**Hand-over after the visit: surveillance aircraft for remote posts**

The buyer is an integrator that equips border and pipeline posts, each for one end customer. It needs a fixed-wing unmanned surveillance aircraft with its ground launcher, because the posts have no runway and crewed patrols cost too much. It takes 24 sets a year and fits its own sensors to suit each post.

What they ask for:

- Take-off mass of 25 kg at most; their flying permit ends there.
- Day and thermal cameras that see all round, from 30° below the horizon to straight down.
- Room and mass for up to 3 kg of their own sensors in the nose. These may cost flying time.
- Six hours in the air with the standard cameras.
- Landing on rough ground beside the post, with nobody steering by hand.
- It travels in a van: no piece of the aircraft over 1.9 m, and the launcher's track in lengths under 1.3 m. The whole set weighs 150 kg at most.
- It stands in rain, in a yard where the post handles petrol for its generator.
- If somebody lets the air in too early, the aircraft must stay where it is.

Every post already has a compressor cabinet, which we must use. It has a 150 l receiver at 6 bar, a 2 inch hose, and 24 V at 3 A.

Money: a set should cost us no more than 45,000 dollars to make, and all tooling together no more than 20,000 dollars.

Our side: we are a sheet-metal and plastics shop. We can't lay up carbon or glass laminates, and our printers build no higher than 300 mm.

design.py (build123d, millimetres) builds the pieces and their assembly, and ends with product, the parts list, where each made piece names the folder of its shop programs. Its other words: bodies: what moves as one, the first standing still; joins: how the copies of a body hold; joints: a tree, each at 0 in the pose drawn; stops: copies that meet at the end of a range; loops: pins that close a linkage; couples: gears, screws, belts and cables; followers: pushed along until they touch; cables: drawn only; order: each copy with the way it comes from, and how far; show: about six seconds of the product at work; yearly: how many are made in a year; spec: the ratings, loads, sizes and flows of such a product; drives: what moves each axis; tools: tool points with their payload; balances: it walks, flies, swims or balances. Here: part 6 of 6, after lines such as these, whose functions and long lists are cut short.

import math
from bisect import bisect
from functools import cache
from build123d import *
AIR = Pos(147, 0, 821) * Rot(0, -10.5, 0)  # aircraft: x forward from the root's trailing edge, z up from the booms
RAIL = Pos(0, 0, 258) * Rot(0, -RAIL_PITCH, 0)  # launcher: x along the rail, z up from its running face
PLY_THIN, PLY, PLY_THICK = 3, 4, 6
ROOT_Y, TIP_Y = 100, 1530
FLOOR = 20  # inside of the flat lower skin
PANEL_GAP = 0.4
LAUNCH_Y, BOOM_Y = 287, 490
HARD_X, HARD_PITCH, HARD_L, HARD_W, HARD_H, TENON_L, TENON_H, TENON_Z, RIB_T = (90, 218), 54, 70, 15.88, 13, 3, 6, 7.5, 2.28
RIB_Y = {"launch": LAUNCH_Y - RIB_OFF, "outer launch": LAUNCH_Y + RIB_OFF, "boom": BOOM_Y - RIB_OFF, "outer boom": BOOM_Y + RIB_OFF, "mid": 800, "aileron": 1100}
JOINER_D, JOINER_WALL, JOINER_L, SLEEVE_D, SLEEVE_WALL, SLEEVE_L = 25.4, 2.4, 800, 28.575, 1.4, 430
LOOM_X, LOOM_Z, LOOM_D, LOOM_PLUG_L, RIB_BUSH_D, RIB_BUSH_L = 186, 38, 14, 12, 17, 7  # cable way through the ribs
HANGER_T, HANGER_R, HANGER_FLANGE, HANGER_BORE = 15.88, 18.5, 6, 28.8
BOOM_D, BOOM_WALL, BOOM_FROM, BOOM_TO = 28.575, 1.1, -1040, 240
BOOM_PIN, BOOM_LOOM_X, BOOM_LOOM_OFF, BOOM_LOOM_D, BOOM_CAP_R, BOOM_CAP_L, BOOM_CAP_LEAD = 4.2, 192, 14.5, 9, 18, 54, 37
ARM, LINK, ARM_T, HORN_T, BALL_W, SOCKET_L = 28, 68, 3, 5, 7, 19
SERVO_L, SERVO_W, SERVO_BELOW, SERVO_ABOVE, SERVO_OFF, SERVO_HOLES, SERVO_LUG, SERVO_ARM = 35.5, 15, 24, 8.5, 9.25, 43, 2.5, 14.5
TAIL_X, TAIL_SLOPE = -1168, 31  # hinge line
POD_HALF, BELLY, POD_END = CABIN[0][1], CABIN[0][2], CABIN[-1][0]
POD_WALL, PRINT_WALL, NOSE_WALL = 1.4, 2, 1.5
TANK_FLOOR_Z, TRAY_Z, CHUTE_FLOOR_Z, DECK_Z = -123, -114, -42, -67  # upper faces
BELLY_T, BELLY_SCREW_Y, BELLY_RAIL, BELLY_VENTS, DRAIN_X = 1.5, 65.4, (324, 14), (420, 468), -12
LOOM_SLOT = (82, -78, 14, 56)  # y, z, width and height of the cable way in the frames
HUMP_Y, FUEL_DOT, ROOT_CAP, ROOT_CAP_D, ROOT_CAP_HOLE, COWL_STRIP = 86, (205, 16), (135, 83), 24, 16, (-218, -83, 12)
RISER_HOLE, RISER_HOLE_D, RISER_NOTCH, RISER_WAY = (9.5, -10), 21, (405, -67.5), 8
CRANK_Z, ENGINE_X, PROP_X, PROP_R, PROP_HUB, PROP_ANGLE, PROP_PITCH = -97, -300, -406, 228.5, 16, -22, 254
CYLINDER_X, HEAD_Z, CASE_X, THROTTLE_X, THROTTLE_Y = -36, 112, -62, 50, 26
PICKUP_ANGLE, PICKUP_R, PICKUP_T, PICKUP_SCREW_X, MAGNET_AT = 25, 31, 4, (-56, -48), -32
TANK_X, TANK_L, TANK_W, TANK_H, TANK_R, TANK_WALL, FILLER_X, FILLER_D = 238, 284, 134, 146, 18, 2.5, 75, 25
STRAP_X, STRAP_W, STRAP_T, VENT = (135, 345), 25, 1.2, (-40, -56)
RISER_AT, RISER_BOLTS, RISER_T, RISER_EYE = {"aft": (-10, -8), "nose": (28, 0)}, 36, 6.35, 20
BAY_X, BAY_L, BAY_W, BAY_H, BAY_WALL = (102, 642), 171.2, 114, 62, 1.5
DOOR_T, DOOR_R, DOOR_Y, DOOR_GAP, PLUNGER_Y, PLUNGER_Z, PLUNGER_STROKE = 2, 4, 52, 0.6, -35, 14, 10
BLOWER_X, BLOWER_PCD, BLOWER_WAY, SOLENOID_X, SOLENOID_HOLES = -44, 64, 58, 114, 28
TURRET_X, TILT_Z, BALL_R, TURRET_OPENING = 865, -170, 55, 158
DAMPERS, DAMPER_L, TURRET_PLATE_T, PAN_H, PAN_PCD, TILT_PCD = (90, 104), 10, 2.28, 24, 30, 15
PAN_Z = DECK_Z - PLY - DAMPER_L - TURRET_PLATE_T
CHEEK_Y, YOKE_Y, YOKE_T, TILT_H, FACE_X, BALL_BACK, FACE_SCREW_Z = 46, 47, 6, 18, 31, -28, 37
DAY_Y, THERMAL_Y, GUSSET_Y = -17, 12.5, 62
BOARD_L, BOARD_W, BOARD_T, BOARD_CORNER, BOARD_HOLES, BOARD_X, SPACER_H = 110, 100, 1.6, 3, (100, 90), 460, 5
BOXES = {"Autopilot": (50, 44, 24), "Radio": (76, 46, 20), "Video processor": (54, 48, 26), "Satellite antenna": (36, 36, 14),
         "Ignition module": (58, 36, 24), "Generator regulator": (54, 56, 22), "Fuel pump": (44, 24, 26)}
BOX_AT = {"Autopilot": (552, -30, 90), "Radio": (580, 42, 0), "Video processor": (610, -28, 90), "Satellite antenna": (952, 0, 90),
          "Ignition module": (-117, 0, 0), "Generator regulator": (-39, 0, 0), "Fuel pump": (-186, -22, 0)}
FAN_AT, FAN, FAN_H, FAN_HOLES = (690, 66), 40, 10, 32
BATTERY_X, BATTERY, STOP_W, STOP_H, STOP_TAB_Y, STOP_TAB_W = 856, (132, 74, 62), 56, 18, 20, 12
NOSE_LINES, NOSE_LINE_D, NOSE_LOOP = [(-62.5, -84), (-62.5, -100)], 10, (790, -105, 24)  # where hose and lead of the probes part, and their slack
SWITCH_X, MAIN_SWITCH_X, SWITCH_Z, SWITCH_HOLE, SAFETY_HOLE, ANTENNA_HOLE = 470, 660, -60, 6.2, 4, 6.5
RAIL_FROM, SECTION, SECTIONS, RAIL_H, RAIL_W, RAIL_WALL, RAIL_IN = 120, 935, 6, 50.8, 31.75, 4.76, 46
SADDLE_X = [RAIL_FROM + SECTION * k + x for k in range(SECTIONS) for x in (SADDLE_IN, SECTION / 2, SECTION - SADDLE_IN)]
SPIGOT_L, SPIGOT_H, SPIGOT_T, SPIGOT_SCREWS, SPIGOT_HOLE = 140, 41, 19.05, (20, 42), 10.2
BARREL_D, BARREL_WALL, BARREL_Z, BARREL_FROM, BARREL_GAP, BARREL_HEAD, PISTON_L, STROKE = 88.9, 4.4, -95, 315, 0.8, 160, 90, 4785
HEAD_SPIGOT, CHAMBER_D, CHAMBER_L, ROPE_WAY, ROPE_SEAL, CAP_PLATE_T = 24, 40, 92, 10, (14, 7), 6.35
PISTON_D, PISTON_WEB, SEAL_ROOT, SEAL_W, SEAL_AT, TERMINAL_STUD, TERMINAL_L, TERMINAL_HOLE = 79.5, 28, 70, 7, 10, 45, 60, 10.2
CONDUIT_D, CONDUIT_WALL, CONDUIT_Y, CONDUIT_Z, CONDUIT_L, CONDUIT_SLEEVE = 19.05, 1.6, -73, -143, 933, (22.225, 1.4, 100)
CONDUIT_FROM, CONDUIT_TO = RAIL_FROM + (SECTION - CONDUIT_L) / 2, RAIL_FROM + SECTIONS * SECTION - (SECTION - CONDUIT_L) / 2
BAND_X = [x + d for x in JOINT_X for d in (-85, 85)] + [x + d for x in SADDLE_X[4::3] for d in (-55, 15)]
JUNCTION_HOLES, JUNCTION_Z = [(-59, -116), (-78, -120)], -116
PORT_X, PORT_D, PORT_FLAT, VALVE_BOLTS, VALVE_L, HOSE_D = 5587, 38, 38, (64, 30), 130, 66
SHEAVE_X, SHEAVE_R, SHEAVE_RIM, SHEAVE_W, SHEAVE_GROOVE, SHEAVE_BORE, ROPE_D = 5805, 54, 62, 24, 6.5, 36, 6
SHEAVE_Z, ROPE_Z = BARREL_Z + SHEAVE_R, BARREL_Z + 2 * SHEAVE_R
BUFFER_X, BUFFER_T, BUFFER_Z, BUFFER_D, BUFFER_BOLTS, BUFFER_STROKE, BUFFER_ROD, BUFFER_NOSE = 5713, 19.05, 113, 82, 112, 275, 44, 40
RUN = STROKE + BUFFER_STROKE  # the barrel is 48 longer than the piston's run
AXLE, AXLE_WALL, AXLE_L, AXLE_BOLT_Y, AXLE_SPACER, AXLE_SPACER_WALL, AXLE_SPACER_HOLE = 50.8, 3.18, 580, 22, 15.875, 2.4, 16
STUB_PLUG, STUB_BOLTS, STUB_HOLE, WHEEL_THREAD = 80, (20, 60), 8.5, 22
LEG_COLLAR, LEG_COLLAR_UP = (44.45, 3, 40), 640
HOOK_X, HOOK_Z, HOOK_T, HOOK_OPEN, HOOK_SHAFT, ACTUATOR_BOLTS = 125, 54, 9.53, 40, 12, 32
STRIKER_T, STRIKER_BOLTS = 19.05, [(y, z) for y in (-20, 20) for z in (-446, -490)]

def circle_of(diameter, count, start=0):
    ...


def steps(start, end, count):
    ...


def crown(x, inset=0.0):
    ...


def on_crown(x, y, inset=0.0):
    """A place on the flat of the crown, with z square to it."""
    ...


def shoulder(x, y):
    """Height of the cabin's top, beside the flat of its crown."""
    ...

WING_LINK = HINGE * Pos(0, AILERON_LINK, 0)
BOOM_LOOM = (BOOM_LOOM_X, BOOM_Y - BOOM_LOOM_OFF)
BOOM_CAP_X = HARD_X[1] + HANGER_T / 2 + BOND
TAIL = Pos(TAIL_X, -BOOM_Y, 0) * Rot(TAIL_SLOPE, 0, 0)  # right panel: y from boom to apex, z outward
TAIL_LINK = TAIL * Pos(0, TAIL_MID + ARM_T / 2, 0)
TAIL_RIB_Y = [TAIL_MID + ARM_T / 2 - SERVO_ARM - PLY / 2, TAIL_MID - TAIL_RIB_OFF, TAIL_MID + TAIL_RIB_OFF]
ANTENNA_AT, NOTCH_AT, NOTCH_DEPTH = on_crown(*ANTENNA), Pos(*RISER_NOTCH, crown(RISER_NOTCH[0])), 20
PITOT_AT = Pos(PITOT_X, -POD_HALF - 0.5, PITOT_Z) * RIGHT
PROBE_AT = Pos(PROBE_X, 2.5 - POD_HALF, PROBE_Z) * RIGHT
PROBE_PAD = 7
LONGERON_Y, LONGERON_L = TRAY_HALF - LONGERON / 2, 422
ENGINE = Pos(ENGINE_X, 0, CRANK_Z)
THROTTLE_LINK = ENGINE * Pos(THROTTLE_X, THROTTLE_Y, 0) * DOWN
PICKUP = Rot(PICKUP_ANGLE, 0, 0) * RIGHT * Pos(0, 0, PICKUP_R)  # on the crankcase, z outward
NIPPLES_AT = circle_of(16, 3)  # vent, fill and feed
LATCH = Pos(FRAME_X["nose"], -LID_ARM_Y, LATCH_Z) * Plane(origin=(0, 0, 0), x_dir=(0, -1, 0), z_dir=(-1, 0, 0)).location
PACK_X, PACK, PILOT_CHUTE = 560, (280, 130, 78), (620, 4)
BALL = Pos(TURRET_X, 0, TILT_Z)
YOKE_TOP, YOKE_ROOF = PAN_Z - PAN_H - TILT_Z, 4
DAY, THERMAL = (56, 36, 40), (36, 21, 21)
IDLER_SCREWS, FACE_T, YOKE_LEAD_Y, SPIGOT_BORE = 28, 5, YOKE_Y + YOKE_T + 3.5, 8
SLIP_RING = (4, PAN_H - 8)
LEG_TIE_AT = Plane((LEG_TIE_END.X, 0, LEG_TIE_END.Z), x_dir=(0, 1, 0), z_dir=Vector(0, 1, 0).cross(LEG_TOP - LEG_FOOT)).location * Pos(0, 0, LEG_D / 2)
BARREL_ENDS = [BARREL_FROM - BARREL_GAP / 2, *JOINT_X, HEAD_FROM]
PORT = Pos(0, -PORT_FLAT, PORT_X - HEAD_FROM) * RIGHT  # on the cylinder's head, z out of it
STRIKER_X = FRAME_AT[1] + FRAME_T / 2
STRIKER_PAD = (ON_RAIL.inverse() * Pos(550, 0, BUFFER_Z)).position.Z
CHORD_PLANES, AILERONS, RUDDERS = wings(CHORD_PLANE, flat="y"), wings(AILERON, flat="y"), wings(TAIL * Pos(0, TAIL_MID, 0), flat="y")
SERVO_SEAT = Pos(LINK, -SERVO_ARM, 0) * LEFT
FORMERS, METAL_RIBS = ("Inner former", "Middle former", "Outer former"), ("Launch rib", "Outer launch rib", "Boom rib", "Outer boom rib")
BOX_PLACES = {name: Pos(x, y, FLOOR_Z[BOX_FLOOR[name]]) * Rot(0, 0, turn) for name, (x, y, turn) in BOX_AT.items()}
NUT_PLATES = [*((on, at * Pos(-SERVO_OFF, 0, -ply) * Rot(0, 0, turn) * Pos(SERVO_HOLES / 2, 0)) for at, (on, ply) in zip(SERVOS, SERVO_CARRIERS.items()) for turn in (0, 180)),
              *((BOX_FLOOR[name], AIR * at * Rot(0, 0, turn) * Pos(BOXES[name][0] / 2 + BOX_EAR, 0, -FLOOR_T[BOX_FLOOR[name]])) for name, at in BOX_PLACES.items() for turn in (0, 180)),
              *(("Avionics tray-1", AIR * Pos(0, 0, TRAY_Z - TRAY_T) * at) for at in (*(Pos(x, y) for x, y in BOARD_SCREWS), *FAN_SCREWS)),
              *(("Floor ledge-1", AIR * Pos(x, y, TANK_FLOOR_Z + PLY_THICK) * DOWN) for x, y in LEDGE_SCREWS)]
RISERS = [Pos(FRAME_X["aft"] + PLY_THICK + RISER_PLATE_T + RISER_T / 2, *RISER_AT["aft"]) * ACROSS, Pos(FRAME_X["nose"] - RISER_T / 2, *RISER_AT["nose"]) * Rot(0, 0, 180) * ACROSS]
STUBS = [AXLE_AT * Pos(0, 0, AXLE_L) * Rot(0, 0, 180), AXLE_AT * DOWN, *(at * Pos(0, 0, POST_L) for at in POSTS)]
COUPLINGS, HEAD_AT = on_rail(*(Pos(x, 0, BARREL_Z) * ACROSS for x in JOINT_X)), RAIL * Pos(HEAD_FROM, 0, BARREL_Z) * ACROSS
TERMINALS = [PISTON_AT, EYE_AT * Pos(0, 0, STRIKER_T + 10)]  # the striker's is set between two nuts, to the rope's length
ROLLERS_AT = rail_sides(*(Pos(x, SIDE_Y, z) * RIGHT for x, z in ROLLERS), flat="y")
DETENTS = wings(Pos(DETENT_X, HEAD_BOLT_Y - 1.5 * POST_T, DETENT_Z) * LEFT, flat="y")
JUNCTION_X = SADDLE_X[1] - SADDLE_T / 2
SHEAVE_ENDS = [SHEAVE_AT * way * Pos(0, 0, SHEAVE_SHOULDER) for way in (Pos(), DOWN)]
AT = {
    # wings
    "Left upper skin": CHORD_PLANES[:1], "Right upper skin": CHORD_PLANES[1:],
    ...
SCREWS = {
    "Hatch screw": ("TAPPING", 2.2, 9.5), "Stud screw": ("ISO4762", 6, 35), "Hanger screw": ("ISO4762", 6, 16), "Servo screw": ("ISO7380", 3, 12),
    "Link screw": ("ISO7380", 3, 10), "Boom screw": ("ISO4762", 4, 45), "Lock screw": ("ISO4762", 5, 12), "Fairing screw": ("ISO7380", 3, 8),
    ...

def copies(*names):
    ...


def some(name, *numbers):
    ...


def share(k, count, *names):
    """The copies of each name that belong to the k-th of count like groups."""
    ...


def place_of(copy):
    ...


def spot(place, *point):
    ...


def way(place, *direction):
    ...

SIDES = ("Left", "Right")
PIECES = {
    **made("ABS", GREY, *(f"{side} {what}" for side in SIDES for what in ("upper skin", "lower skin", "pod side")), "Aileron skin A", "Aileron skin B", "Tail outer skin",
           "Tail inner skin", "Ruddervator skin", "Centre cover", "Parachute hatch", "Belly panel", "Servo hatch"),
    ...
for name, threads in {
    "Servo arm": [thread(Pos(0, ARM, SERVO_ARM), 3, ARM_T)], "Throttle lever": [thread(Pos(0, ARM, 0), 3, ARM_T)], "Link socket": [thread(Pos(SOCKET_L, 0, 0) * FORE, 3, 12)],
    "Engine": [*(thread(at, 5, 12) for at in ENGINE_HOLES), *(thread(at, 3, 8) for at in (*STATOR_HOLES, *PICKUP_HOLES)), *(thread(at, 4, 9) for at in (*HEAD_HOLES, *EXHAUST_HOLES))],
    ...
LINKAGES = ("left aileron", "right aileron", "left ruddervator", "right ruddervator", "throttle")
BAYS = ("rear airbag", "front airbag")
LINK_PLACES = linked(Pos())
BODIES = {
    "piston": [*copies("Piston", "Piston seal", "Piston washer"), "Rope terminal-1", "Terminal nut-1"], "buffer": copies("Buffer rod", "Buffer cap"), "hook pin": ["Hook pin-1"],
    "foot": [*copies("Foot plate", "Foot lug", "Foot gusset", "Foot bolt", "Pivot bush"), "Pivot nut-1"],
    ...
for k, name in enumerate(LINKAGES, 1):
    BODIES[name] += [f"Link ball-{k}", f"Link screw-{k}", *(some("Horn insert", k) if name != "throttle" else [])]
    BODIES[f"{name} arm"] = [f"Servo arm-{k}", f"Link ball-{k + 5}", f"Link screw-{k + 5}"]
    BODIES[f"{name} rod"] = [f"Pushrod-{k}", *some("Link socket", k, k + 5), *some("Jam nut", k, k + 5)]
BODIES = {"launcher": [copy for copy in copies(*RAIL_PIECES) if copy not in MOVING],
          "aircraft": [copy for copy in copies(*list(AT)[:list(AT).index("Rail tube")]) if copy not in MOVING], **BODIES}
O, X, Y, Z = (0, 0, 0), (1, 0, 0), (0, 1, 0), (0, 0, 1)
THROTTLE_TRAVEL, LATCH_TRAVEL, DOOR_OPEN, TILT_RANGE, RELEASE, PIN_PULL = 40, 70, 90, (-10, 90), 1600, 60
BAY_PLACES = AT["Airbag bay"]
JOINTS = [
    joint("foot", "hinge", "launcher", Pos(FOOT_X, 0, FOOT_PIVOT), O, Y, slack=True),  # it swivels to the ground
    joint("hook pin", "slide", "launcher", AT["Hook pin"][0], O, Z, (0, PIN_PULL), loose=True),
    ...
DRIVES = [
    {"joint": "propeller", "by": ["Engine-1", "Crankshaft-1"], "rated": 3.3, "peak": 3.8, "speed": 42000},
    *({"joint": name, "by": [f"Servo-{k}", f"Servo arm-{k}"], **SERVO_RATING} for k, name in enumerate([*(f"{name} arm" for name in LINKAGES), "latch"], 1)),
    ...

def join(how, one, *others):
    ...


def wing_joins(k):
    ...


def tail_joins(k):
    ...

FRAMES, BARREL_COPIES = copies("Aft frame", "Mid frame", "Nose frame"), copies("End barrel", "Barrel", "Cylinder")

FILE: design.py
JOINS = [
    *wing_joins(0), *wing_joins(1), *tail_joins(0), *tail_joins(1), *([plate, on, "glue"] for plate, (on, _) in zip(copies("Nut plate"), NUT_PLATES)),
    *(bond for k, side in enumerate(SIDES, 1) for bond in (*join("glue", f"{side} pod side-1", FRAMES, f"Side plate-{k}", f"Bay side-{k}", f"{side} root fairing-1"),
                                                          *join("glue", f"Bay side-{k}", FRAMES[1:], "Avionics tray-1"), *join("glue", f"Longeron-{k}", FRAMES[1:], f"Bay side-{k}", f"Side plate-{k}"),
                                                          *join("glue", f"Keel-{k}", "Firewall-1", "Engine floor-1"), *join("press", f"{side} pod side-1", f"Root cap-{k}"))),
    *join("glue", "Aft frame-1", copies("Keel", "Side plate", "Stringer", "Floor ledge", "Riser plate"), some("Nut block", 1, 2, 3, 4, 7, 8, 23, 24)),
    *join("glue", "Mid frame-1", copies("Side plate", "Stringer", "Avionics tray"), some("Nut block", 15, 16, 25, 26)),
    *join("glue", "Nose frame-1", copies("Avionics tray", "Nose deck", "Deck gusset", "Hose coupling", "Probe socket"), some("Nut block", 11, 12, 13, 14, 17, 18, 27, 28)),
    *join("glue", "Firewall-1", some("Nut block", 5, 6, 9, 10)), *join("glue", "Nose deck-1", copies("Deck gusset", "Battery stop")), *join("glue", "Tank floor-1", copies("Tank chock")),
    *join("glue", "Stringer-1", some("Nut block", 19, 21, 29)), *join("glue", "Stringer-2", some("Nut block", 20, 22, 30)),
    *(bond for piece in ("Centre sleeve-1", "Lock bridge-1") for bond in join("glue", piece, copies("Side plate", "Stringer"))),
    *join("glue", "Belly panel-1", copies("Airbag bay", "Belly rail")), *join("glue", "Airbag bay-1", some("Door pin", 1, 2)), *join("glue", "Airbag bay-2", some("Door pin", 3, 4)),
    *join("glue", "Nose fairing-1", "Nose cap-1"), *join("glue", "Parachute hatch-1", copies("Hatch arm", "Hatch leaf")), *join("glue", "Centre cover-1", "Fuel dot-1"),
    *join("glue", "Upper engine fairing-1", "Cooling duct-1"), *join("glue", "Generator rotor-1", "Timing magnet-1"),
    *join("press", "Fuel tank-1", "Tank stopper-1"), *join("tie", "Fuel tank-1", copies("Tank strap")), *join("tie", "Tank floor-1", copies("Tank strap")),
    *join("tie", "Battery strap-1", "Battery-1", "Nose deck-1"), *join("rests", "Parachute floor-1", "Parachute-1"),
    *join("glue", "Turret face-1", "Day window-1", "Thermal window-1"), *join("glue", "Turret ball-1", "Tilt bearing outer-1"),
    *join("press", "Cylinder head-1", "Head seal-1"), *join("press", "Tilt spigot-1", "Grommet-1"), *join("press", "Conduit-1", "Conduit bush-1"), *join("press", f"Conduit-{SECTIONS}", "Conduit bush-2"), *join("press", "Sheave-1", copies("Sheave bearing outer")),
    *join("press", "Turret yoke-1", copies("Yoke insert")), *join("press", "Airbag bay-1", some("Shelf insert", 1, 2)), *join("press", "Airbag bay-2", some("Shelf insert", 3, 4)),
    *(bond for k in range(SECTIONS) for rail in some("Rail tube", k + 1, k + 1 + SECTIONS) for bond in join("weld", rail, share(k, SECTIONS, "Saddle"))),
    *(bond for k, barrel in enumerate(BARREL_COPIES) for bond in join("glue", barrel, [f"Saddle-{i}" for i, x in enumerate(SADDLE_X, 1) if BARREL_ENDS[k] < x < BARREL_ENDS[k + 1]])),
    *(bond for k in range(1, SECTIONS) for bond in ([f"Barrel coupling-{k}", BARREL_COPIES[k - 1], "glue"], [f"Conduit sleeve-{k}", f"Conduit-{k}", "glue"])),
    *join("glue", "End barrel-1", "Cylinder cap-1"), *([band, f"Conduit-{1 + int(x - RAIL_FROM) // SECTION}", "tie"] for band, x in zip(copies("Conduit band"), BAND_X)),
    *(bond for k, (aft, fore) in enumerate(((1, SECTIONS), (SECTIONS + 1, 2 * SECTIONS)), 1) for bond in (
        *join("weld", f"Rear cheek-{k}", "Axle plate-1", "Hook deck-1"), *join("weld", f"Hook cheek-{k}", "Hook deck-1"), *join("weld", f"Front cheek-{k}", "Buffer plate-1"),
        *join("weld", f"Rail tube-{aft}", f"Rear cheek-{k}"), *join("weld", f"Rail tube-{fore}", "Buffer plate-1"), *join("weld", "Foot plate-1", f"Foot lug-{k}"),
        *join("weld", f"Foot gusset-{k}", "Foot plate-1", f"Foot lug-{k}"), *join("weld", f"Stay plate-{k}", "Axle-1", "Axle stay-1"), *join("weld", f"{SIDES[k - 1]} leg-1", f"Leg collar-{k}"),
        *join("weld", f"Shoe-{k}", f"{SIDES[k - 1]} leg-1", f"{SIDES[k - 1]} brace-1", f"Wheel post-{k}"),
        *join("weld", f"{SIDES[k - 1]} leg-1", "Leg pad-1", "Leg tie-1"), *join("weld", "Leg pad-2", f"{SIDES[k - 1]} brace-1"), *join("press", f"Carriage side-{k}", share(k - 1, 2, "Guide pin")))),
]

# ---------------------------------------------------------------- order of assembly
BACK, STARBOARD, BELOW = (-1, 0, 0), (0, -1, 0), (0, 0, -1)


def listed(what):
    return [copy for item in what for copy in (listed(item) if isinstance(item, list) else copies(item) if item in AT else [item])]


def first(*what):
    return [{"put": listed(what)}]


def put(place, direction, travel, *what):
    return [{"put": listed(what), "from": way(place, *direction), "travel": travel}]


def led(place, copy, *moves):
    return [{"put": [copy], "path": [way(place, *move) for move in moves]}]


def each(place, direction, travel, *what):
    return [step for copy in listed(what) for step in put(place, direction, travel, copy)]


def axial(*what, travel=None, sense=1):
    """Screws, nuts and pins, each along its own axis; those that point the same way share a step."""
    lots = {}
    for copy in listed(what):
        lots.setdefault((copy.rsplit("-", 1)[0], *way(place_of(copy), 0, 0, sense)), []).append(copy)
    return [{"put": lot, "from": direction, "travel": travel or (SCREWS[name][2] + 2 if name in SCREWS else 16)} for (name, *direction), lot in lots.items()]


def aside(name, *stages):
    return [{"group": name, "steps": [step for stage in stages for step in stage]}]


def fitted(place, direction, travel, name, *stages):
    return [*aside(name, *stages), *put(place, direction, travel, f"@{name}")]


def tied(*what):
    return [{"put": listed(what), "in_place": "tied"}]


def with_plates(carrier):
    return [*first(carrier), *axial([plate for plate, (on, _) in zip(copies("Nut plate"), NUT_PLATES) if on == carrier], travel=6, sense=-1)]


def servo_on(carrier, k):
    return [*with_plates(carrier), *put(place_of(f"Servo-{k}"), Z, 40, f"Servo-{k}", f"Servo arm-{k}"), *axial(share(k - 1, 6, "Servo screw"))]


def link_on(k):
    rod, ends = place_of(f"Pushrod-{k}"), [[f"Link socket-{i}", f"Link ball-{i}"] for i in (k, k + 5)]
    return [*fitted(LINK_PLACES[k - 1], Y if k in (1, 4, 5) else STARBOARD, 8, f"{LINKAGES[k - 1]} link", first(f"Pushrod-{k}"),
                    axial(some("Jam nut", k, k + 5), travel=14, sense=-1), put(rod, BELOW, 14, ends[0]), put(rod, Z, 14, ends[1])),
            *axial(some("Link screw", k, k + 5))]


def flap_steps(name, place, skins, ribs, horn, insert):
    return aside(name, first(skins[1]), put(place, Z, 30, ribs), put(place, Z, 30, skins[0]), put(place, BELOW, 30, horn), axial(insert, travel=8))


def wing_steps(k):
    own, side, n, out = lambda *names: share(k, 2, *names), SIDES[k], k + 1, (Y, STARBOARD)[k]
    (low_cap, high_cap), (inner_pin, outer_pin), inward = own("Spar cap"), own("Aileron pin"), (STARBOARD, Y)[k]
    return aside(
        f"{side} wing", first(f"{side} lower skin"), put(AIR, Z, 60, low_cap, own("Hatch strip")), each(AIR, Z, 70, own("Spar web", "Cove spar")),
        *(fitted(AIR, Z, 70, f"{side} {METAL_RIBS[i]}s".lower(), first(own(METAL_RIBS[i])), put(AIR, out, 6, own("Hard point")[i:i + 2]), put(AIR, out, 6, own(METAL_RIBS[i + 1])),
                 put(AIR, out, RIB_BUSH_L, own("Rib bush")[i:i + 2])) for i in (0, 2)),
        each(AIR, Z, 70, own("Root rib", "Mid rib", "Aileron rib", "Tip rib", *FORMERS)), fitted(AIR, Z, 70, f"{side} servo rib", servo_on(f"Servo rib-{n}", n)),
        each(AIR, inward, SLEEVE_L + 10, own("Wing sleeve", "Wing tongue", "Wing plug")), put(AIR, out, 136, f"Sleeve plug-{n}"), put(AIR, Z, 20, high_cap), put(CHORD_PLANES[k], Z, 70, f"{side} upper skin"),
        [{"put": [f"{side} wing core-1"], "in_place": "poured"}], put(AILERONS[k], out, 12, inner_pin),
        flap_steps(f"{side} aileron", AILERONS[k], own("Aileron skin A", "Aileron skin B")[::1 - 2 * k], own("Aileron inner rib", "Aileron horn rib", "Aileron outer rib"), f"Aileron horn-{n}", f"Horn insert-{n}"),
        led(AILERONS[k], f"@{side} aileron", (0, 12 - 24 * k, 0), (-40, 0, 0)), put(AILERONS[k], out, 12, outer_pin), put(AIR, out, 16, own("Winglet dowel")), put(AIR, out, 16, f"{side} winglet"),
        put(AIR, BELOW, 24, f"Servo hatch-{n}"), axial(own("Hatch screw")), link_on(n), put(AIR, BELOW, 20, own("Launch stud", "Boom hanger")), axial(own("Stud screw", "Hanger screw")),
        put(AIR, X, HANGER_T + 2, f"Lead sleeve-{n}"), fitted(AIR, X, 10, f"{side} boom cap", first(f"Boom cap-{n}"), put(AIR, BACK, 30, f"Boom socket-{n}")))


def tail_steps(k):
    own, side, n, at, down = lambda *names: share(k, 2, *names), SIDES[k], k + 1, RUDDERS[k], (Y, STARBOARD)[k]
    (servo_rib, low_rib, high_rib), (outer_pin, inner_pin) = own("Tail rib"), own("Ruddervator pin")
    return [*put(at, down, 30, own("Tail spar"), inner_pin), *put(at, down, 430, high_rib), *fitted(at, down, 330, f"{side} tail servo", servo_on(servo_rib, n + 2)), *put(at, down, 150, low_rib),
            *put(at, BELOW, 40, f"Tail inner skin-{n}"), *put(at, Z, 30, f"Tail outer skin-{n}"),
            *flap_steps(f"{side} ruddervator", at, own("Ruddervator skin"), own("Ruddervator rib"), f"Ruddervator horn-{n}", f"Horn insert-{n + 2}"),
            *led(at, f"@{side} ruddervator", (0, 12 - 24 * k, 0), (-40, 0, 0)), *put(at, down, 14, outer_pin), *put(at, down, 30, f"Tail root-{n}"), *link_on(n + 2),
            *put(AIR, X, 55, f"Boom-{n}"), *axial(own("Tail screw")), *put(AIR, X, 10, f"Boom bung-{n}"), *put(AIR, X, 14, f"Boom plug-{n}")]


def bay_steps(k):
    own, at = lambda *names: share(k, 2, *names), BAY_PLACES[k]
    return fitted(AIR, Z, 10, f"{BAYS[k]} bay", first(own("Airbag bay")), axial(own("Shelf insert"), travel=6), put(at, BELOW, 62, own("Airbag")), put(at, Z, 10, own("Blower")), axial(own("Blower screw")),
                  put(at, BELOW, 26, own("Airbag door")), axial(own("Door pin"), travel=18, sense=-1), put(at, X, 45, own("Solenoid", "Plunger")), axial(own("Solenoid screw")))


def section_steps(k, *more):
    """Each section carries its own lengths of barrel and conduit, and packs to about a metre."""
    n, last = k + 1, k == SECTIONS - 1
    coupling = [] if last else [*fitted(RAIL, X, 55, f"coupling {n}", first(f"Barrel coupling-{n}"), put(RAIL, X, 30, f"Coupling seal-{n}")), *put(RAIL, X, 55, f"Conduit sleeve-{n}")]
    return aside(f"rail section {n}", first(f"Rail tube-{n}"), put(RAIL, BELOW, 60, share(k, SECTIONS, "Saddle")), put(RAIL, Z, 60, f"Rail tube-{n + SECTIONS}"), *more,
                 put(RAIL, BACK if last else X, SECTION, BARREL_COPIES[k]), put(RAIL, X, SECTION, f"Conduit-{n}"), axial(f"Conduit screw-{n}"), coupling)


def joining_steps(k):
    """Adds section k to those behind it."""
    return [*put(RAIL, X, SPIGOT_L / 2 + 5, share(k - 1, SECTIONS - 1, "Rail spigot")), *axial(share(2 * k - 2, 2 * SECTIONS - 2, "Rail screw")),
            *put(RAIL, X, SPIGOT_L / 2 + 5, f"@rail section {k + 1}"), *axial(share(2 * k - 1, 2 * SECTIONS - 2, "Rail screw"))]


def wheel_steps(k):
    at = STUBS[k]
    return [*put(at, Z, STUB_PLUG + 5, f"Stub axle-{k + 1}"), *axial(share(k, 4, "Stub bolt")), *axial(share(k, 4, "Stub nut")), *put(at, Z, 100, f"Tyre-{k + 1}", f"Rim-{k + 1}"),
            *axial(f"Wheel washer-{k + 1}"), *axial(f"Wheel screw-{k + 1}")]


def sides(place, travel, *names):
    """Left copies from the left, right copies from the right."""
    return [step for k, out in enumerate((Y, STARBOARD)) for name in names for step in put(place, out, travel, share(k, 2, name))]


def box_on(*names):
    return [*put(AIR, Z, 40, *names), *axial([copy for name in names for copy in share(list(BOX_AT).index(name), len(BOX_AT), "Box screw")])]


WORLD = Pos()
LAUNCHER_ORDER = [
    *section_steps(0, put(RAIL, BACK, 30, "Rear cheek"), put(RAIL, BACK, 20, "Axle plate"), put(RAIL, Z, 20, "Hook deck"), put(RAIL, Z, 20, "Hook cheek")), *first("@rail section 1"),
    *put(RAIL, BACK, 10, "Cylinder cap"), *fitted(RAIL, BACK, 20, "axle", first("Axle"), sides(RAIL, 10, "Stay plate"), put(RAIL, Y, AXLE_L, "Axle stay")), *axial("Axle spacer", travel=50),
    *(step for bolt in copies("Axle bolt") for step in led(RAIL, bolt, (SCREWS["Axle bolt"][2] + 2, 0, 0), (0, 0, -150))), *axial("Axle nut", "Axle lever"), *axial("Pivot bush", travel=100),
    *fitted(WORLD, BELOW, 110, "foot", first("Foot plate"), put(WORLD, Z, 20, "Foot lug"), put(WORLD, Z, 60, "Foot gusset")), *axial("Foot bolt"), *axial("Pivot nut-1"), *wheel_steps(0), *wheel_steps(1),
    *fitted(RAIL, X, SECTION, "carriage", first("Cradle frame-2"), put(AIR, X, 20, "Striker"), axial("Striker screw"),
            fitted(AIR, X, 50, "rope end", first("Rope terminal-2"), axial("Adjusting nut", travel=42, sense=-1)), axial("Terminal nut-2", travel=20),
            *(fitted(RAIL, out, 40, f"{SIDES[k]} carriage side", first(f"Carriage side-{k + 1}"), put(RAIL, out, 40, share(k, 2, "Guide roller")),
                     put(RAIL, BELOW, 55, share(k, 2, "Guide pin")), *(put(ROLLERS_AT[4 * k], Z, 40, f"Track roller-{i}", f"Roller stud-{i}") for i in range(4 * k + 1, 4 * k + 5)),
                     axial(share(k, 2, "Roller nut"), travel=20)) for k, out in enumerate((Y, STARBOARD))),
            put(AIR, Z, 80, "Cradle frame-1"), put(RAIL, BACK, 30, "Rear bar"), axial("Frame screw", "Rear bar screw"), put(RAIL, STARBOARD, 10, "Carriage flag"), axial("Flag screw"),
            put(AIR, Z, 70, "Arm head"), axial("Head screw"), axial("Cradle panel", travel=10), axial("Panel screw"),
            put(AIR, Z, 40, "Cradle post"), axial("Post screw"), put(AIR, Z, 10, "Wing seat"), axial("Seat screw")),
    *(step for k in range(1, SECTIONS - 1) for step in (*section_steps(k), *joining_steps(k))),
    *section_steps(SECTIONS - 1, put(RAIL, X, 40, "Buffer plate"), put(RAIL, X, 40, "Front cheek"),
                   fitted(RAIL, BACK, SECTION, "cylinder head", first("Cylinder head"), put(RAIL, BACK, 16, "Head seal"), put(RAIL, X, 8, "Rope seal")), axial("Cylinder screw"),
                   fitted(RAIL, BACK, 800, "piston", first("Piston"), put(RAIL, X, 20, "Piston seal"), axial("Rope terminal-1", travel=TERMINAL_STUD + 2), axial("Piston washer", "Terminal nut-1", travel=70))),
    *joining_steps(SECTIONS - 1),
    *put(RAIL, BELOW, 20, "Launch valve"), *axial("Valve screw"), *put(RAIL, BELOW, 40, "Tie spacer"), *axial("Tie bolt"), *axial("Tie nut", travel=40), *put(RAIL, Z, 30, "Splice plate"), *axial("Splice screw"),
    *axial("Conduit bush"), *tied("Conduit band"),
    *fitted(RAIL, BELOW, 40, "trestle", first("Leg pad-1"), each(RAIL, BELOW, 20, "Left leg", "Right leg"), axial("Leg collar", travel=LEG_COLLAR_UP + 60, sense=-1), put(WORLD, BELOW, 20, "Shoe"), each(WORLD, BACK, 200, "Left brace", "Right brace"),
            put(RAIL, Z, 20, "Leg pad-2"), put(WORLD, Z, 40, "Wheel post"), put(LEG_TIE_AT, Z, 20, "Leg tie")), *axial("Pad screw"), *wheel_steps(2), *wheel_steps(3),
    *fitted(RAIL, X, 130, "sheave", first("Sheave"), axial("Sheave axle", travel=80),
            *(put(at, Z, 15, f"Sheave bearing inner-{k}", f"Sheave bearing outer-{k}") for k, at in enumerate(SHEAVE_ENDS, 1)), axial("Sheave shim", travel=3)),
    *axial("Sheave bolt"), *axial("Pivot nut-2"), *put(RAIL, X, 100, "Rope keeper"), *axial("Keeper bolt"), *axial("Keeper nut", travel=20),
    *put(RAIL, BACK, 470, "Buffer", "Buffer rod", "Buffer cap"), *axial("Buffer screw"),
    *put(RAIL, STARBOARD, 70, "Junction box"), *axial("Junction screw"),
    *put(RAIL, Z, 60, "Hook"), *put(RAIL, STARBOARD, 40, "Hook actuator", "Hook shaft"), *axial("Actuator screw"),
]
TURRET_STEPS = fitted(
    AIR, BELOW, 130, "turret", first("Turret yoke"), axial("Yoke insert", travel=6), put(AIR, Z, 10, "Pan stator", "Pan rotor"), axial(some("Long turret screw", 5, 6, 7, 8)),
    fitted(AIR, BELOW, 100, "camera ball", first("Turret ball"), put(AIR, Y, 22, "Tilt stator", "Tilt rotor"), axial(some("Long turret screw", 9, 10)),
           put(AIR, STARBOARD, 8, "Tilt bearing inner", "Tilt bearing outer"), put(AIR, X, 64, "Day camera", "Thermal camera"), axial(some("Long turret screw", 11, 12, 13, 14), travel=30),
           put(AIR, X, 10, "Turret face"), axial("Face screw"), put(AIR, X, 6, "Day window", "Thermal window")),
    axial("Tilt screw"), axial("Tilt spigot", travel=14), axial("Spigot screw", "Grommet"), put(AIR, Z, 10, "Turret plate"), axial(some("Short turret screw", 5, 6, 7, 8)))
POD_STEPS = [
    *first("Aft frame"), *put(AIR, X, 10, "Riser plate"), *put(AIR, X, 10, "Riser lug-1"), *axial("Rear riser screw"), *fitted(AIR, X, 10, "ledge", with_plates("Floor ledge-1")),
    *fitted(AIR, X, 10, "middle", first("Mid frame"), put(AIR, X, 15, some("Nut block", 15, 16, 25, 26))),
    *put(AIR, Z, 80, "Stringer"), *sides(AIR, 20, "Side plate"), *put(AIR, Y, 205, "Centre sleeve", "Lock bridge"),
    *fitted(AIR, X, 10, "tray", with_plates("Avionics tray-1")), *put(AIR, Z, 10, "Board spacer"), *put(AIR, Z, 20, "Power board"), *axial("Board screw"), *box_on("Autopilot", "Radio", "Video processor"),
    *put(AIR, Z, 20, "Fan"), *axial("Fan screw"),
    *fitted(AIR, X, 20, "nose frame", servo_on("Nose frame-1", 6), put(AIR, BACK, 10, "Riser lug-2"), axial("Riser screw"), axial("Hose coupling", "Probe socket")),
    *fitted(AIR, X, 10, "deck", with_plates("Nose deck-1"), put(AIR, Z, 10, "Battery stop")), *put(AIR, X, 10, "Deck gusset"),
    *fitted(AIR, BACK, 10, "left keel", servo_on("Keel-1", 5)), *put(AIR, BACK, 10, "Keel-2"), *fitted(AIR, BELOW, 40, "engine floor", with_plates("Engine floor-1"), box_on("Ignition module", "Generator regulator", "Fuel pump")),
    *fitted(AIR, BACK, 10, "firewall", first("Firewall"), put(AIR, BACK, 10, "Heat shield"), put(AIR, BACK, 10, "Engine mount"), axial(some("Mount screw", 1, 2, 3, 4))),
    *axial(some("Nut block", *range(1, 15), *range(19, 25), *range(27, 31)), travel=20), *put(AIR, BACK, 15, some("Nut block", 17, 18)),
    *put(AIR, Y, 170, "Parachute floor"), *axial(some("Fairing screw", 15, 16, 17, 18)), *sides(AIR, 20, "Bay side"), *axial("Longeron", travel=LONGERON_L + 5),
    *fitted(AIR, Y, 40, "left side", first("Left pod side"), axial("Stop switch", "Main switch", sense=-1), axial("Switch nut")), *put(AIR, STARBOARD, 40, "Right pod side"), *put(AIR, Z, 30, "Left root fairing", "Right root fairing"),
    *axial("Wing socket"), *axial("Root cap", travel=6),
    *aside("tank", first("Tank floor"), put(AIR, Z, 10, "Tank chock"), put(AIR, Z, 50, "Fuel tank"), axial("Tank stopper", travel=16), tied("Tank strap")),
    *led(AIR, "@tank", (-PLY_THICK - 0.5, 0, 0), (0, 0, -240)), *axial("Floor screw"),
    *fitted(AIR, BELOW, 110, "belly", first("Belly panel"), put(AIR, Z, 10, "Belly rail"), bay_steps(0), bay_steps(1)), *axial(some("Fairing screw", *range(23, 29))),
    *put(AIR, Z, 130, "Parachute"),
    *fitted(AIR, Z, 60, "hatch", first("Parachute hatch"), put(AIR, BELOW, 20, "Hatch arm"), put(AIR, BACK, 25, "Hatch hinge", "Hatch leaf"), axial("Rod antenna", travel=14), axial("Fitting nut-1", travel=12)),
    *axial("Hinge screw"), *axial("Latch screw", travel=30),
    *aside("centre cover", first("Centre cover"), axial("Fuel dot", travel=16)), *led(AIR, "@centre cover", (-2, 0, 0), (0, 0, 30)), *axial(some("Fairing screw", *range(19, 23))),
    *fitted(AIR, BACK, 90, "engine", first("Engine", "Crankshaft", "Throttle lever"), put(AIR, BELOW, 70, "Engine plate"), axial("Engine screw"),
            put(AIR, BACK, 60, "Generator stator"), axial("Stator screw"), put(AIR, BACK, 50, "Generator rotor"),
            axial("Timing magnet", travel=4), axial("Crank pickup", travel=4), axial("Pickup screw")),
    *axial(some("Mount screw", 5, 6, 7, 8)), *link_on(5), *put(AIR, Y, 80, "Silencer"), *axial("Silencer screw"),
    *fitted(AIR, BELOW, 200, "lower fairing", first("Lower engine fairing"), axial("Fairing strip", travel=8, sense=-1), axial("Strip screw")),
    *fitted(AIR, Z, 90, "upper fairing", first("Upper engine fairing"), put(AIR, Z, 60, "Cooling duct")), *axial(some("Fairing screw", *range(1, 11))),
    *axial("Duct washer"), *put(AIR, Z, 70, "Cylinder shroud"), *axial("Duct screw"),
    *put(AIR, BELOW, 10, "Damper"), *axial(some("Long turret screw", 1, 2, 3, 4)), *put(AIR, Z, 30, "Battery"), *tied("Battery strap"), *box_on("Satellite antenna"),
    *each(AIR, BELOW, 20, "Trim weight"), *axial("Trim screw"), *axial("Trim nut"),
    *TURRET_STEPS, *axial(some("Short turret screw", 1, 2, 3, 4)),
    *fitted(AIR, X, 240, "nose", first("Nose fairing"), put(AIR, X, 10, "Nose cap"), axial("Airspeed probe", "Air probe", travel=20), axial("Pitot screw"), axial("Fitting nut-2", travel=12)),
    *axial(some("Fairing screw", 11, 12, 13, 14)),
]
ORDER = [
    *LAUNCHER_ORDER,
    *fitted(AIR, X, RELEASE, "aircraft", POD_STEPS, put(AIR, Y, 510, "Joiner"), wing_steps(0), put(AIR, Y, 310, "@Left wing"), wing_steps(1), put(AIR, STARBOARD, 310, "@Right wing"), axial("Lock screw", travel=30),
            fitted(AIR, BACK, 300, "tail", first("Tail apex"), tail_steps(0), tail_steps(1)), axial("Boom screw"), axial("Boom nut", travel=12),
            put(AIR, BACK, 20, "Propeller"), put(AIR, BACK, 10, "Propeller washer"), axial("Propeller screw")),
    *(step for k, at in enumerate(DETENTS, 1) for step in put(at, Z, 22, f"Detent-{k}", f"Detent pin-{k}")), *axial("Hook pin", travel=40), *axial("Safety pin", travel=80),
]

def run(diameter, finish, *stretches):
    """Each stretch is a body, a frame, and points in that frame."""
    points = [(body, Vector(spot(frame, *point))) for body, frame, *along in stretches for point in along]
    ways = [(points[min(k + 1, len(points) - 1)][1] - points[max(k - 1, 0)][1]).normalized() for k in range(len(points))]
    return {"d": diameter, "finish": finish, "through": [[body, [round(v, 2) for v in at], [round(v, 4) for v in to]] for (body, at), to in zip(points, ways)]}


def lead(diameter, *points, finish="black rubber"):
    return run(diameter, finish, ("aircraft", AIR, *points))


def socket(name, along=0):
    """Into a box's socket, from above."""
    return [spot(BOX_PLACES[name], along, 0, BOXES[name][2] + up) for up in (12, -2)]


# Plugs of the power board: x and y on it
PLUGS = {"battery": (44, 26), "regulator": (-44, 26), "engine": (-44, 0), "stop": (2, 42), "left wing": (-24, 42), "right wing": (-24, -42), "autopilot": (44, -14),
         "payload": (44, 6), "latch": (0, -42), "rear airbag": (-44, -26), "front airbag": (26, -42), "fan": (44, -32)}


def plug(name, along=0):
    """Out of the board, upward."""
    x, y = PLUGS[name]
    x, y = (x + along, y) if abs(y) > 40 else (x, y + along)
    return [(BOARD_X + x, y, TRAY_Z + SPACER_H + BOARD_T + up) for up in (0, 20)]

def wing_leads(k):
    """The leads part at the wing's root, and the tail servo's again at the front end of its boom."""
    s, (y, z, *_), name = 1 - 2 * k, LOOM_SLOT, ("left wing", "right wing")[k]
    at = lambda *points: [(a, s * b, c) for a, b, c in points]
    inboard = lambda d: [*plug(name, 2 * d), *at((410, y - 4, z + 12 + 2 * d), (387, y, z + 14 + 2 * d), (345, y + 3, z + 16 + 2 * d), (240, y + 3, -26 + 2 * d), (216 + 2 * d, y, 14),
                                                 (202 + d, 68 - d, 33), (LOOM_X + d, 76, LOOM_Z), (LOOM_X + d, ROOT_Y - LOOM_PLUG_L, LOOM_Z))]
    root = lambda d: at(*((LOOM_X + d, out, LOOM_Z) for out in (ROOT_Y + PANEL_GAP + LOOM_PLUG_L, LAUNCH_Y)))
    servo = spot(WING_LINK * SERVO_SEAT, -SERVO_OFF, 0, -SERVO_BELOW)
    tail = [spot(TAIL, *point) for point in ((BOOM_FROM - TAIL_X, 0, 0), (86, 1, 0), (66, 14, 0), (60, 50, 0), (LINK - SERVO_OFF, TAIL_RIB_Y[1], 0))]
    tail += [spot(TAIL_LINK * SERVO_SEAT, -SERVO_OFF, 0, -SERVO_BELOW)]
    beside, off, turn = BOOM_LOOM[1], BOOM_LOOM_OFF, BOOM_CAP_X + BOOM_CAP_LEAD
    return [lead(3, *inboard(2)), lead(3, *inboard(-2)), lead(3, *root(-2), *at(*((LOOM_X - 2, RIB_Y[rib], LOOM_Z) for rib in ("outer boom", "mid", "aileron")), servo)),
            lead(3, *root(2), *at((LOOM_X + 2, RIB_Y["boom"], LOOM_Z), (LOOM_X + 4, beside - 6, LOOM_Z - 1), (BOOM_LOOM_X - 1, beside, 29), (BOOM_LOOM_X + 1, beside, FLOOR), (BOOM_LOOM_X + 9, beside, off),
                                  (BOOM_CAP_X, beside, off), (turn - 9, beside, off), (turn, BOOM_Y - 10, 10), (turn - 1, BOOM_Y - 3, 3), (BOOM_TO + PANEL_GAP + LOOM_PLUG_L, BOOM_Y, 0))),
            lead(3, *at((BOOM_TO - LOOM_PLUG_L, BOOM_Y, 0), (HARD_X[1], BOOM_Y, 4.5), (190, BOOM_Y, 0), (BOOM_FROM + 70, BOOM_Y, 0), *((a, -b, c) for a, b, c in tail)))]


def to_engine_bay(z):
    """Along the left wall, from the mid frame to the room behind the aft frame."""
    return [(405, LOOM_SLOT[0] - 8, z + 2), (387, LOOM_SLOT[0], z), (345, LOOM_SLOT[0] + 3, z), (135, LOOM_SLOT[0] + 3, z), (3, LOOM_SLOT[0], z), (-30, LOOM_SLOT[0] - 6, z)]


def slack(start, end):
    """About one and a half turns in the nose, from one y to another."""
    x, z, r = NOSE_LOOP
    return [(x + u, y, z + v) for y, (u, v) in zip(steps(start, end, 13), 2 * circle_of(2 * r, 8, 90)[::-1])]


NIPPLES = [(TANK_X + FILLER_X + x, y, TANK_FLOOR_Z + TANK_H + 15) for x, y in NIPPLES_AT]
FUEL = {"finish": "#d8c040 plastic"}
BAY_FLOOR = BELLY + BELLY_T
# Supply rails
#   24 V bus, 22 A: battery (6S, 12 Ah, fuse 25 A; the main switch works its protection board), floated by the generator (200 W) through its regulator (fuse 10 A); servos, solenoids, blowers
#   12 V flight, 5 A: step-down on the power board; autopilot and radio alone (1.4 A)
#   12 V payload, 5 A: a second step-down; video processor, turret, cameras and fan, and through a fuse of 2 A and the stop switch ignition and fuel pump (4.5 A in all)
#   24 V on the ground, 3 A (fuse 5 A in the junction box): from the compressor cabinet; hook actuator with its release lead, and launch valve.
#     The release lead opens the hook; the actuator's end switch then pulls the interlock relay, whose contact is the only feed of the valve's coil
#   Air, 6 bar: from the cabinet's receiver of 150 l, through the hose. Cabinet and ground pegs are ground equipment, and left out
# Loads, their drivers and cables
#   aileron and ruddervator servos (1 A at stall, fuse 3 A a side): own drivers and encoders, pulses from the autopilot through the board; a lead each from the wing plugs
#   throttle servo, ignition module, fuel pump: a lead each from the engine plug; the stop switch cuts ignition and pump, and the engine dies
#   crank pickup and cylinder temperature: to the ignition module, whose data lead gives speed and temperature to the autopilot; the board gives it the bus voltage
#   latch servo: its own plug and fuse; it is set to open the hatch when its pulses fail. Fan: its own plug
#   solenoids (2 A) and blowers (4 A): a MOSFET, a diode and a lead each, from the airbag plugs, with a fuse of 7 A a bay
#   pan and tilt motors (own drivers and encoders) and cameras: from the video processor, through the slip ring in the pan motor
#   satellite antenna, airspeed probe and air probe: to the autopilot, the probes through couplings in the nose frame. Rod antenna: to the radio
CABLES = [
    lead(5, (BATTERY_X - BATTERY[0] / 2, 0, -38), (776, 2, -46), (770, 4, -69), (762, 14, -86), (747, 26, -93), (715, 40, -86), (640, 50, -72), (540, 44, -70), *plug("battery")[::-1], finish="red rubber"),
    lead(4, *plug("regulator"), *to_engine_bay(-78), (-62, 56, -72), (-66, 36, -70), *socket("Generator regulator", 5), finish="red rubber"),
    lead(4, (ENGINE_X + CASE_X - 3, -25, CRANK_Z), (-360, -38, -90), (-330, -36, -66), (-298, -26, -58), (-272, -28, -67), (-225, -30, -66), (-100, -22, -64), *socket("Generator regulator", -5)),
    lead(3, *plug("engine", 6), *to_engine_bay(-85), (-110, 66, -92), (-150, 58, CRANK_Z), spot(THROTTLE_LINK * SERVO_SEAT, SERVO_L / 2 - SERVO_OFF, 0, -15)),
    lead(3, *plug("engine"), *to_engine_bay(-91), (-82, 58, -76), (-92, 36, -72), *socket("Ignition module", 5)),
    lead(3, *plug("engine", -6), *to_engine_bay(-97), (-96, 60, -82), (-110, 36, -72), (-150, 4, -70), *socket("Fuel pump", 6)),
    lead(5, *socket("Ignition module", -5)[::-1], (-160, -8, -56), (-235, -16, -58), (-272, -18, -65), (-298, -17, -58), (-304, -34, -44), (-316, -39, -10), (-326, -37, 20), (-333, -20, 34),
         (ENGINE_X + CYLINDER_X, -2, CRANK_Z + HEAD_Z + 14), finish="#b02030 rubber"),
    lead(3, spot(ENGINE * PICKUP, PICKUP_SCREW_X[1] + 4, 0, PICKUP_T / 2), (-325, -33, -117), (-310, -29, -132), (-297, -22, -137), (-286, -23, -128), (-277, -26, -115), (-262, -28, -110),
         (-236, -27, -104), (-216, -24, -82), (-170, -14, -66), *socket("Ignition module", -8)),
    lead(2, (ENGINE_X + CYLINDER_X + 21, 0, -52), (-298, -6, -58), (-272, -9, -64), (-235, -8, -60), (-160, 0, -60), *socket("Ignition module")),
    lead(2, *socket("Ignition module", 8)[::-1], (-96, 24, -64), (-76, 54, -64), *to_engine_bay(-72.5)[::-1], (440, 60, -62), (520, 10, -62), *socket("Autopilot", 5)),
    lead(2, *plug("fan"), (516, -4, -84), (528, 72, -92), (640, 76, -100), (FAN_AT[0] - FAN / 2, FAN_AT[1] + 6, TRAY_Z + FAN_H / 2)),
    lead(3, *plug("stop"), (SWITCH_X, 62, SWITCH_Z - 4), (SWITCH_X, POD_HALF - POD_WALL - 15, SWITCH_Z)),
    lead(3, (MAIN_SWITCH_X, POD_HALF - POD_WALL - 15, SWITCH_Z), (672, 73, SWITCH_Z), (720, 79, -62), (747, 82, -62), (772, 80, -52), (786, 66, -42), (790, 54, -38), (800, 45, -33), (804, BATTERY[1] / 2, -32)),
    *wing_leads(0), *wing_leads(1),
    lead(5, *plug("autopilot"), (525, -24, -72), *socket("Autopilot", -6)), lead(3, *plug("payload", 4), (540, 24, -78), *socket("Radio", -6)),
    lead(3, *plug("payload", -4), (550, -4, -72), (590, -24, -68), *socket("Video processor", -6)),
    lead(3, *socket("Autopilot", 7)[::-1], (565, 10, -72), *socket("Radio")), lead(3, *socket("Radio", 6)[::-1], (600, 10, -72), *socket("Video processor")),
    lead(3, *plug("latch"), (520, -46, -62), (690, -16, -60), (721, -4, -52), (724, -5, -38), (747, -14, -30), (770, -22, -20), (780, -25, 2), spot(LATCH, -SERVO_OFF, 0, -SERVO_BELOW)),
    lead(3, *plug("rear airbag", 3), (402, -62, -88), (387, -82, -90), (345, -85, -92), (135, -85, -96), (72, -80, -100), (48, -60, -104), (BAY_X[0] + BLOWER_X - 6, -40, -104), (BAY_X[0] + BLOWER_X, -27, -104)),
    lead(3, *plug("rear airbag", -3), (428, -48, -84), (440, -59, -100), (440, -59, -124), (420, -48, -152), (387, -38, -162), (290, PLUNGER_Y, -172), (BAY_X[0] + SOLENOID_X + 21, PLUNGER_Y, BAY_FLOOR + PLUNGER_Z)),
    lead(3, *plug("front airbag", 3), (520, -72, -92), (640, -76, -96), (BAY_X[1] - BLOWER_X, -50, -100), (BAY_X[1] - BLOWER_X, -27, -104)),
    lead(3, *plug("front airbag", -3), (480, -54, -82), (476, -60, -98), (476, -59, -124), (470, -10, -160), (485, -PLUNGER_Y, -176), (BAY_X[1] - SOLENOID_X - 21, -PLUNGER_Y, BAY_FLOOR + PLUNGER_Z)),
    lead(4, *socket("Video processor", 6)[::-1], (680, -18, -76), (722, -12, -86), (747, -10, -92), (790, -4, -78), (850, 0, -76), (TURRET_X - 1, 0, -82), (TURRET_X, 0, PAN_Z - SLIP_RING[0])),
    *(run(2.5, "black rubber", ("yoke", AIR * BALL, (0, s, YOKE_TOP + PAN_H - SLIP_RING[1]), (0, 2 * s, YOKE_TOP + 1), (0, 10 * s, YOKE_TOP - 1.8), (0, s * (YOKE_LEAD_Y - 7), YOKE_TOP - 1.8),
                                (0, s * (YOKE_LEAD_Y - 1), YOKE_TOP - 3),
                                (0, s * YOKE_LEAD_Y, YOKE_TOP - 9), (0, s * YOKE_LEAD_Y, 36), *down), *more)
      for s, down, more in ((1, [(0, 60, 8), (0, 54, 0), (0, YOKE_Y, 0)], []),
                            (-1, [(0, -66, 9), (0, -58, 0), (0, -42, 0)], [("ball", AIR * BALL, (0, DAY_Y - DAY[1] / 2, 0))]))),
    run(2, "black rubber", ("ball", AIR * BALL, (0, DAY_Y + 6, DAY[2] / 2), (0, -4, 27), (0, 9, 24), (0, THERMAL_Y, THERMAL[2] / 2))),
    lead(3, *socket("Satellite antenna")[::-1], (938, 22, -34), (920, 47, -44), (790, 48, -46), (765, 32, -36), (747, 16, -32), (725, 5, -37), (721, 4, -52), (690, 2, -66), (580, -18, -64), *socket("Autopilot", 3)),
    lead(3, spot(PITOT_AT, 0, 0, -PROBE_PAD - 9), (786, -77, -69), (800, -78, -78), *slack(-84, -72), (780, -68, -86), (POD_END + 12, *NOSE_LINES[0]), finish="clear"),
    lead(3, (POD_END - 14, *NOSE_LINES[0]), (700, -62, -80), (580, -52, -70), *socket("Autopilot", -3), finish="clear"),
    lead(2, spot(PROBE_AT, 0, 0, -PROBE_PAD - 9), (822, -74, -54), (816, -73, -76), *slack(-70, -64)[1:13], (776, -62.5, -104), (POD_END + 12, *NOSE_LINES[1])),
    lead(2, (POD_END - 14, *NOSE_LINES[1]), (710, -66, -94), (660, -62, -72), (580, -44, -66), *socket("Autopilot")),
    run(3, "black rubber", ("aircraft", AIR, *socket("Radio", -3)[::-1], (540, 66, -66), (480, 76, -44), (425, 72, -6), (402, 56, 20), (398, 36, 44), (412, 18, 42), (434, 8, 48), (432, -2, 60), (412, -8, 64)),
        ("hatch", AIR, (410, -14, 74), (430, -20, 78), (560, -24, 68), (620, -26, 60), (660, -26, 54), (688, -24, 48), spot(ANTENNA_AT, 0, 0, -10))),
    lead(5, NIPPLES[2], (306, -14, 48), (300, -38, 47), (292, -70, 36), (270, -84, 4), (235, -85, -46), (135, -85, -72), (3, -82, -72), (-50, -68, -72), (-84, -42, -72), (-130, -26, -76),
         *socket("Fuel pump"), **FUEL),
    lead(5, *socket("Fuel pump", -6)[::-1], (-212, -32, -80), (-240, -32, -90), (ENGINE_X + THROTTLE_X, -17, CRANK_Z), **FUEL),
    lead(5, spot(on_crown(*FUEL_DOT), 0, 0, -14), (216, 16, 56), (234, 14, 64), (255, 12, 68), (295, 9, 58), NIPPLES[1], **FUEL),
    lead(4, NIPPLES[0], (324, -8, 52), (316, -38, 50), (312, -72, 36), (290, -85, -4), (250, -90, -54), (135, -86, -82), (3, -82, -84), (-24, -76, -104), (-38, -60, -160), (*VENT, BELLY + 6), (*VENT, BELLY - 3), **FUEL),
    lead(4, (*NIPPLES[2][:2], TANK_FLOOR_Z + TANK_H - 14), (304, -6, -30), (240, 0, -100), (130, 0, -116), **FUEL),
    run(3, "#8c949e fabric", ("aircraft", AIR, (PACK_X + PACK[0] / 2, 28, 10), (722, 28, 17), spot(RISERS[1], 0, RISER_EYE, 0))),
    run(3, "#8c949e fabric", ("aircraft", AIR, (PACK_X - PACK[0] / 2, -46, 14), (408, -58, 40), *((x, y, shoulder(x, y) + up) for x, y, up in (
        (*RISER_NOTCH, -6), (*RISER_NOTCH, 1), (398, -71, 2.5), *((x, -71, 2) for x in (384, 350, 310, 240, 180)), (135, -67, 2), (90, -56, 2), (56, -40, 2))),
        (28, -17, crown(28) + 3), (RISER_HOLE[0] + 6, RISER_HOLE[1], crown(RISER_HOLE[0])), spot(RISERS[0], 0, RISER_EYE + 4, RISER_T), spot(RISERS[0], 0, RISER_EYE, 0))),
    run(ROPE_D, "steel", ("piston", TERMINALS[0], (0, 0, TERMINAL_L)),
        ("launcher", RAIL, (BUFFER_X, 0, BARREL_Z), *((SHEAVE_X + x, 0, SHEAVE_Z + z) for x, z in circle_of(2 * SHEAVE_R, 12, -90)[:7]), (BUFFER_X, 0, ROPE_Z)),
        ("carriage", TERMINALS[1], (0, 0, TERMINAL_L + 10), (0, 0, TERMINAL_L))),
    run(14, "#7d8794 rubber", ("launcher", RAIL, (JUNCTION_X - 26, -142, JUNCTION_Z), (JUNCTION_X - 24, -190, -124)), ("launcher", WORLD, (590, -290, 120), (585, -420, 24), (380, -870, 8), (280, -1300, 7))),
    # The valve's lead is unplugged and drawn out of the conduit before the sections are parted
    run(6, "black rubber", ("launcher", RAIL, (JUNCTION_X - 84, -100, -123), (JUNCTION_X - 130, -104, -124), (SADDLE_X[0] + 60, -112, -128), (SADDLE_X[0] - 30, -116, -136), (CONDUIT_FROM - 30, -108, CONDUIT_Z),
                            (CONDUIT_FROM - 42, -88, CONDUIT_Z), *((x, CONDUIT_Y, CONDUIT_Z) for x in (CONDUIT_FROM - 20, CONDUIT_FROM, CONDUIT_FROM + 60, CONDUIT_TO - 60, CONDUIT_TO, CONDUIT_TO + 16)),
                            (CONDUIT_TO + 36, -92, -150), (CONDUIT_TO + 10, -116, -156), (PORT_X + 50, -116, -158), (PORT_X + 4, -92, -182), (PORT_X, -62, -187))),
    run(HOSE_D, "black rubber", ("launcher", RAIL, *((PORT_X, 0, BARREL_Z - PORT_FLAT - VALVE_L - down) for down in (0, 50))),
        ("launcher", WORLD, (5503, -15, 715), (5363, -55, 600), (5123, -190, 480), (4943, -330, 340), (4783, -500, 160), (4643, -700, 48), (4483, -930, HOSE_D / 2))),
    run(HOSE_D + 4, "stainless steel", ("launcher", RAIL, *((PORT_X, 0, BARREL_Z - PORT_FLAT - VALVE_L - down) for down in (0, 50)))),  # the hose's ferrule
    run(4, "white rubber", ("launcher", WORLD, (640, 3400, 2), (340, 1980, 2), (295, 1040, 20), (240, 480, 150)), ("launcher", RAIL, (150, 200, 10), (95, 60, 70), (76, 0, 92), (84, -42, 80), (HOOK_X - 22, -40, HOOK_Z))),
    run(4, "black rubber", ("launcher", RAIL, (HOOK_X, -40, HOOK_Z - 22), (HOOK_X, -66, 14), (HOOK_X + 10, -104, -40), (180, -124, -104), (300, -114, -112), (JUNCTION_X - 120, -102, -110), (JUNCTION_X - 84, -100, -109))),
]

product = {
    "name": "Twin-boom surveillance UAV on its pneumatic catapult", "yearly": 24, "pieces": PIECES, "bodies": BODIES, "joins": JOINS, "joints": JOINTS, "drives": DRIVES,
    "loops": [{"between": [f"{name} rod", name], "at": spot(at, 0, 0, -ARM), "axis": way(at, *Y)} for name, at in zip(LINKAGES, LINK_PLACES)],
    "couples": [{"follows": "carriage", "drive": "piston", "ratio": 1, "cable": True}],
    "followers": [{"joint": "buffer", "between": ["Buffer cap-1", "Striker-1"], "toward": -1},
                  *({"joint": f"detent {k}", "between": [f"Detent pin-{k}", f"Launch stud-{2 * k}"], "toward": -1} for k in (1, 2))],
    "stops": [{"joint": "carriage", "at": 0, "between": ["Rear bar-1", "Hook cheek-1"]}, {"joint": "buffer", "at": BUFFER_STROKE, "between": ["Buffer cap-1", "Buffer-1"]},
              {"joint": "aircraft", "at": 0, "between": ["Launch stud-1", "Wing seat-1"]}],
    "tools": [{"on": "Nose deck-1", "at": spot(AIR * BALL, *O), "payload_kg": 3}],
    "balances": True, "cables": CABLES, "order": ORDER,
    "show": [{"move": {"propeller": 720, "left aileron arm": 20, "right aileron arm": -20, "left ruddervator arm": 20, "right ruddervator arm": 20, "throttle arm": -30, "yoke": 120, "ball": 70}, "seconds": 1.2},
             {"move": {"propeller": 1800, "left aileron arm": -20, "right aileron arm": 20, "left ruddervator arm": -20, "right ruddervator arm": -20, "throttle arm": 40, "yoke": -60, "ball": 20, "hook pin": PIN_PULL}, "seconds": 1.2},
             {"move": {"propeller": 2520, "left aileron arm": 0, "right aileron arm": 0, "left ruddervator arm": 0, "right ruddervator arm": 0, "yoke": 0, "ball": 0, "hook": HOOK_OPEN}, "seconds": 0.7},
             {"move": {"propeller": 4320, "piston": STROKE}, "seconds": 1.5},
             {"move": {"propeller": 4500, "piston": RUN, "aircraft": 200}, "seconds": 0.3},
             {"move": {"propeller": 5040, "aircraft": RELEASE, "yoke": 90, "ball": 45}, "seconds": 0.8}],
    "spec": {"grams": 120000, "volts": 24,
             "loads": [{"in": "Fuel tank-1", "bar": 0.1}, {"in": "Cylinder-1", "bar": 10},  # the vented tank's head of fuel at launch; the cylinder's rating
                       *({"on": seat, "newtons": 925, "way": way(AIR, *BACK)} for seat in copies("Wing seat")),  # 25 kg at 7.5 g
                       *({"on": stud, "newtons": 460, "way": way(AIR, *X)} for stud in copies("Launch stud")),
                       *({"on": hanger, "newtons": 1070, "way": way(AIR, *BELOW)} for hanger in some("Boom hanger", 1, 3)),  # tail and boom at the parachute's 14 g
                       {"on": "Striker-1", "newtons": 20000, "way": way(RAIL, *BACK), "at": spot(AIR, STRIKER_X + STRIKER_T, 0, STRIKER_PAD)},  # the buffer
                       *({"on": lug, "newtons": 1700, "way": way(AIR, *Z)} for lug in copies("Riser lug"))],  # the parachute's opening
             "flows": [{"of": "petrol", "bar": 0.1, "in": spot(AIR * Pos(NIPPLES[1]), 0, 0, -2), "out": spot(AIR * Pos(NIPPLES[2]), 0, 0, -2), "bore": 2.5},
                       {"of": "air", "bar": 6, "in": spot(HEAD_AT * PORT, 0, 0, VALVE_L - 2), "out": spot(HEAD_AT, 12, 0, 2 - HEAD_SPIGOT), "bore": 32}]},
}
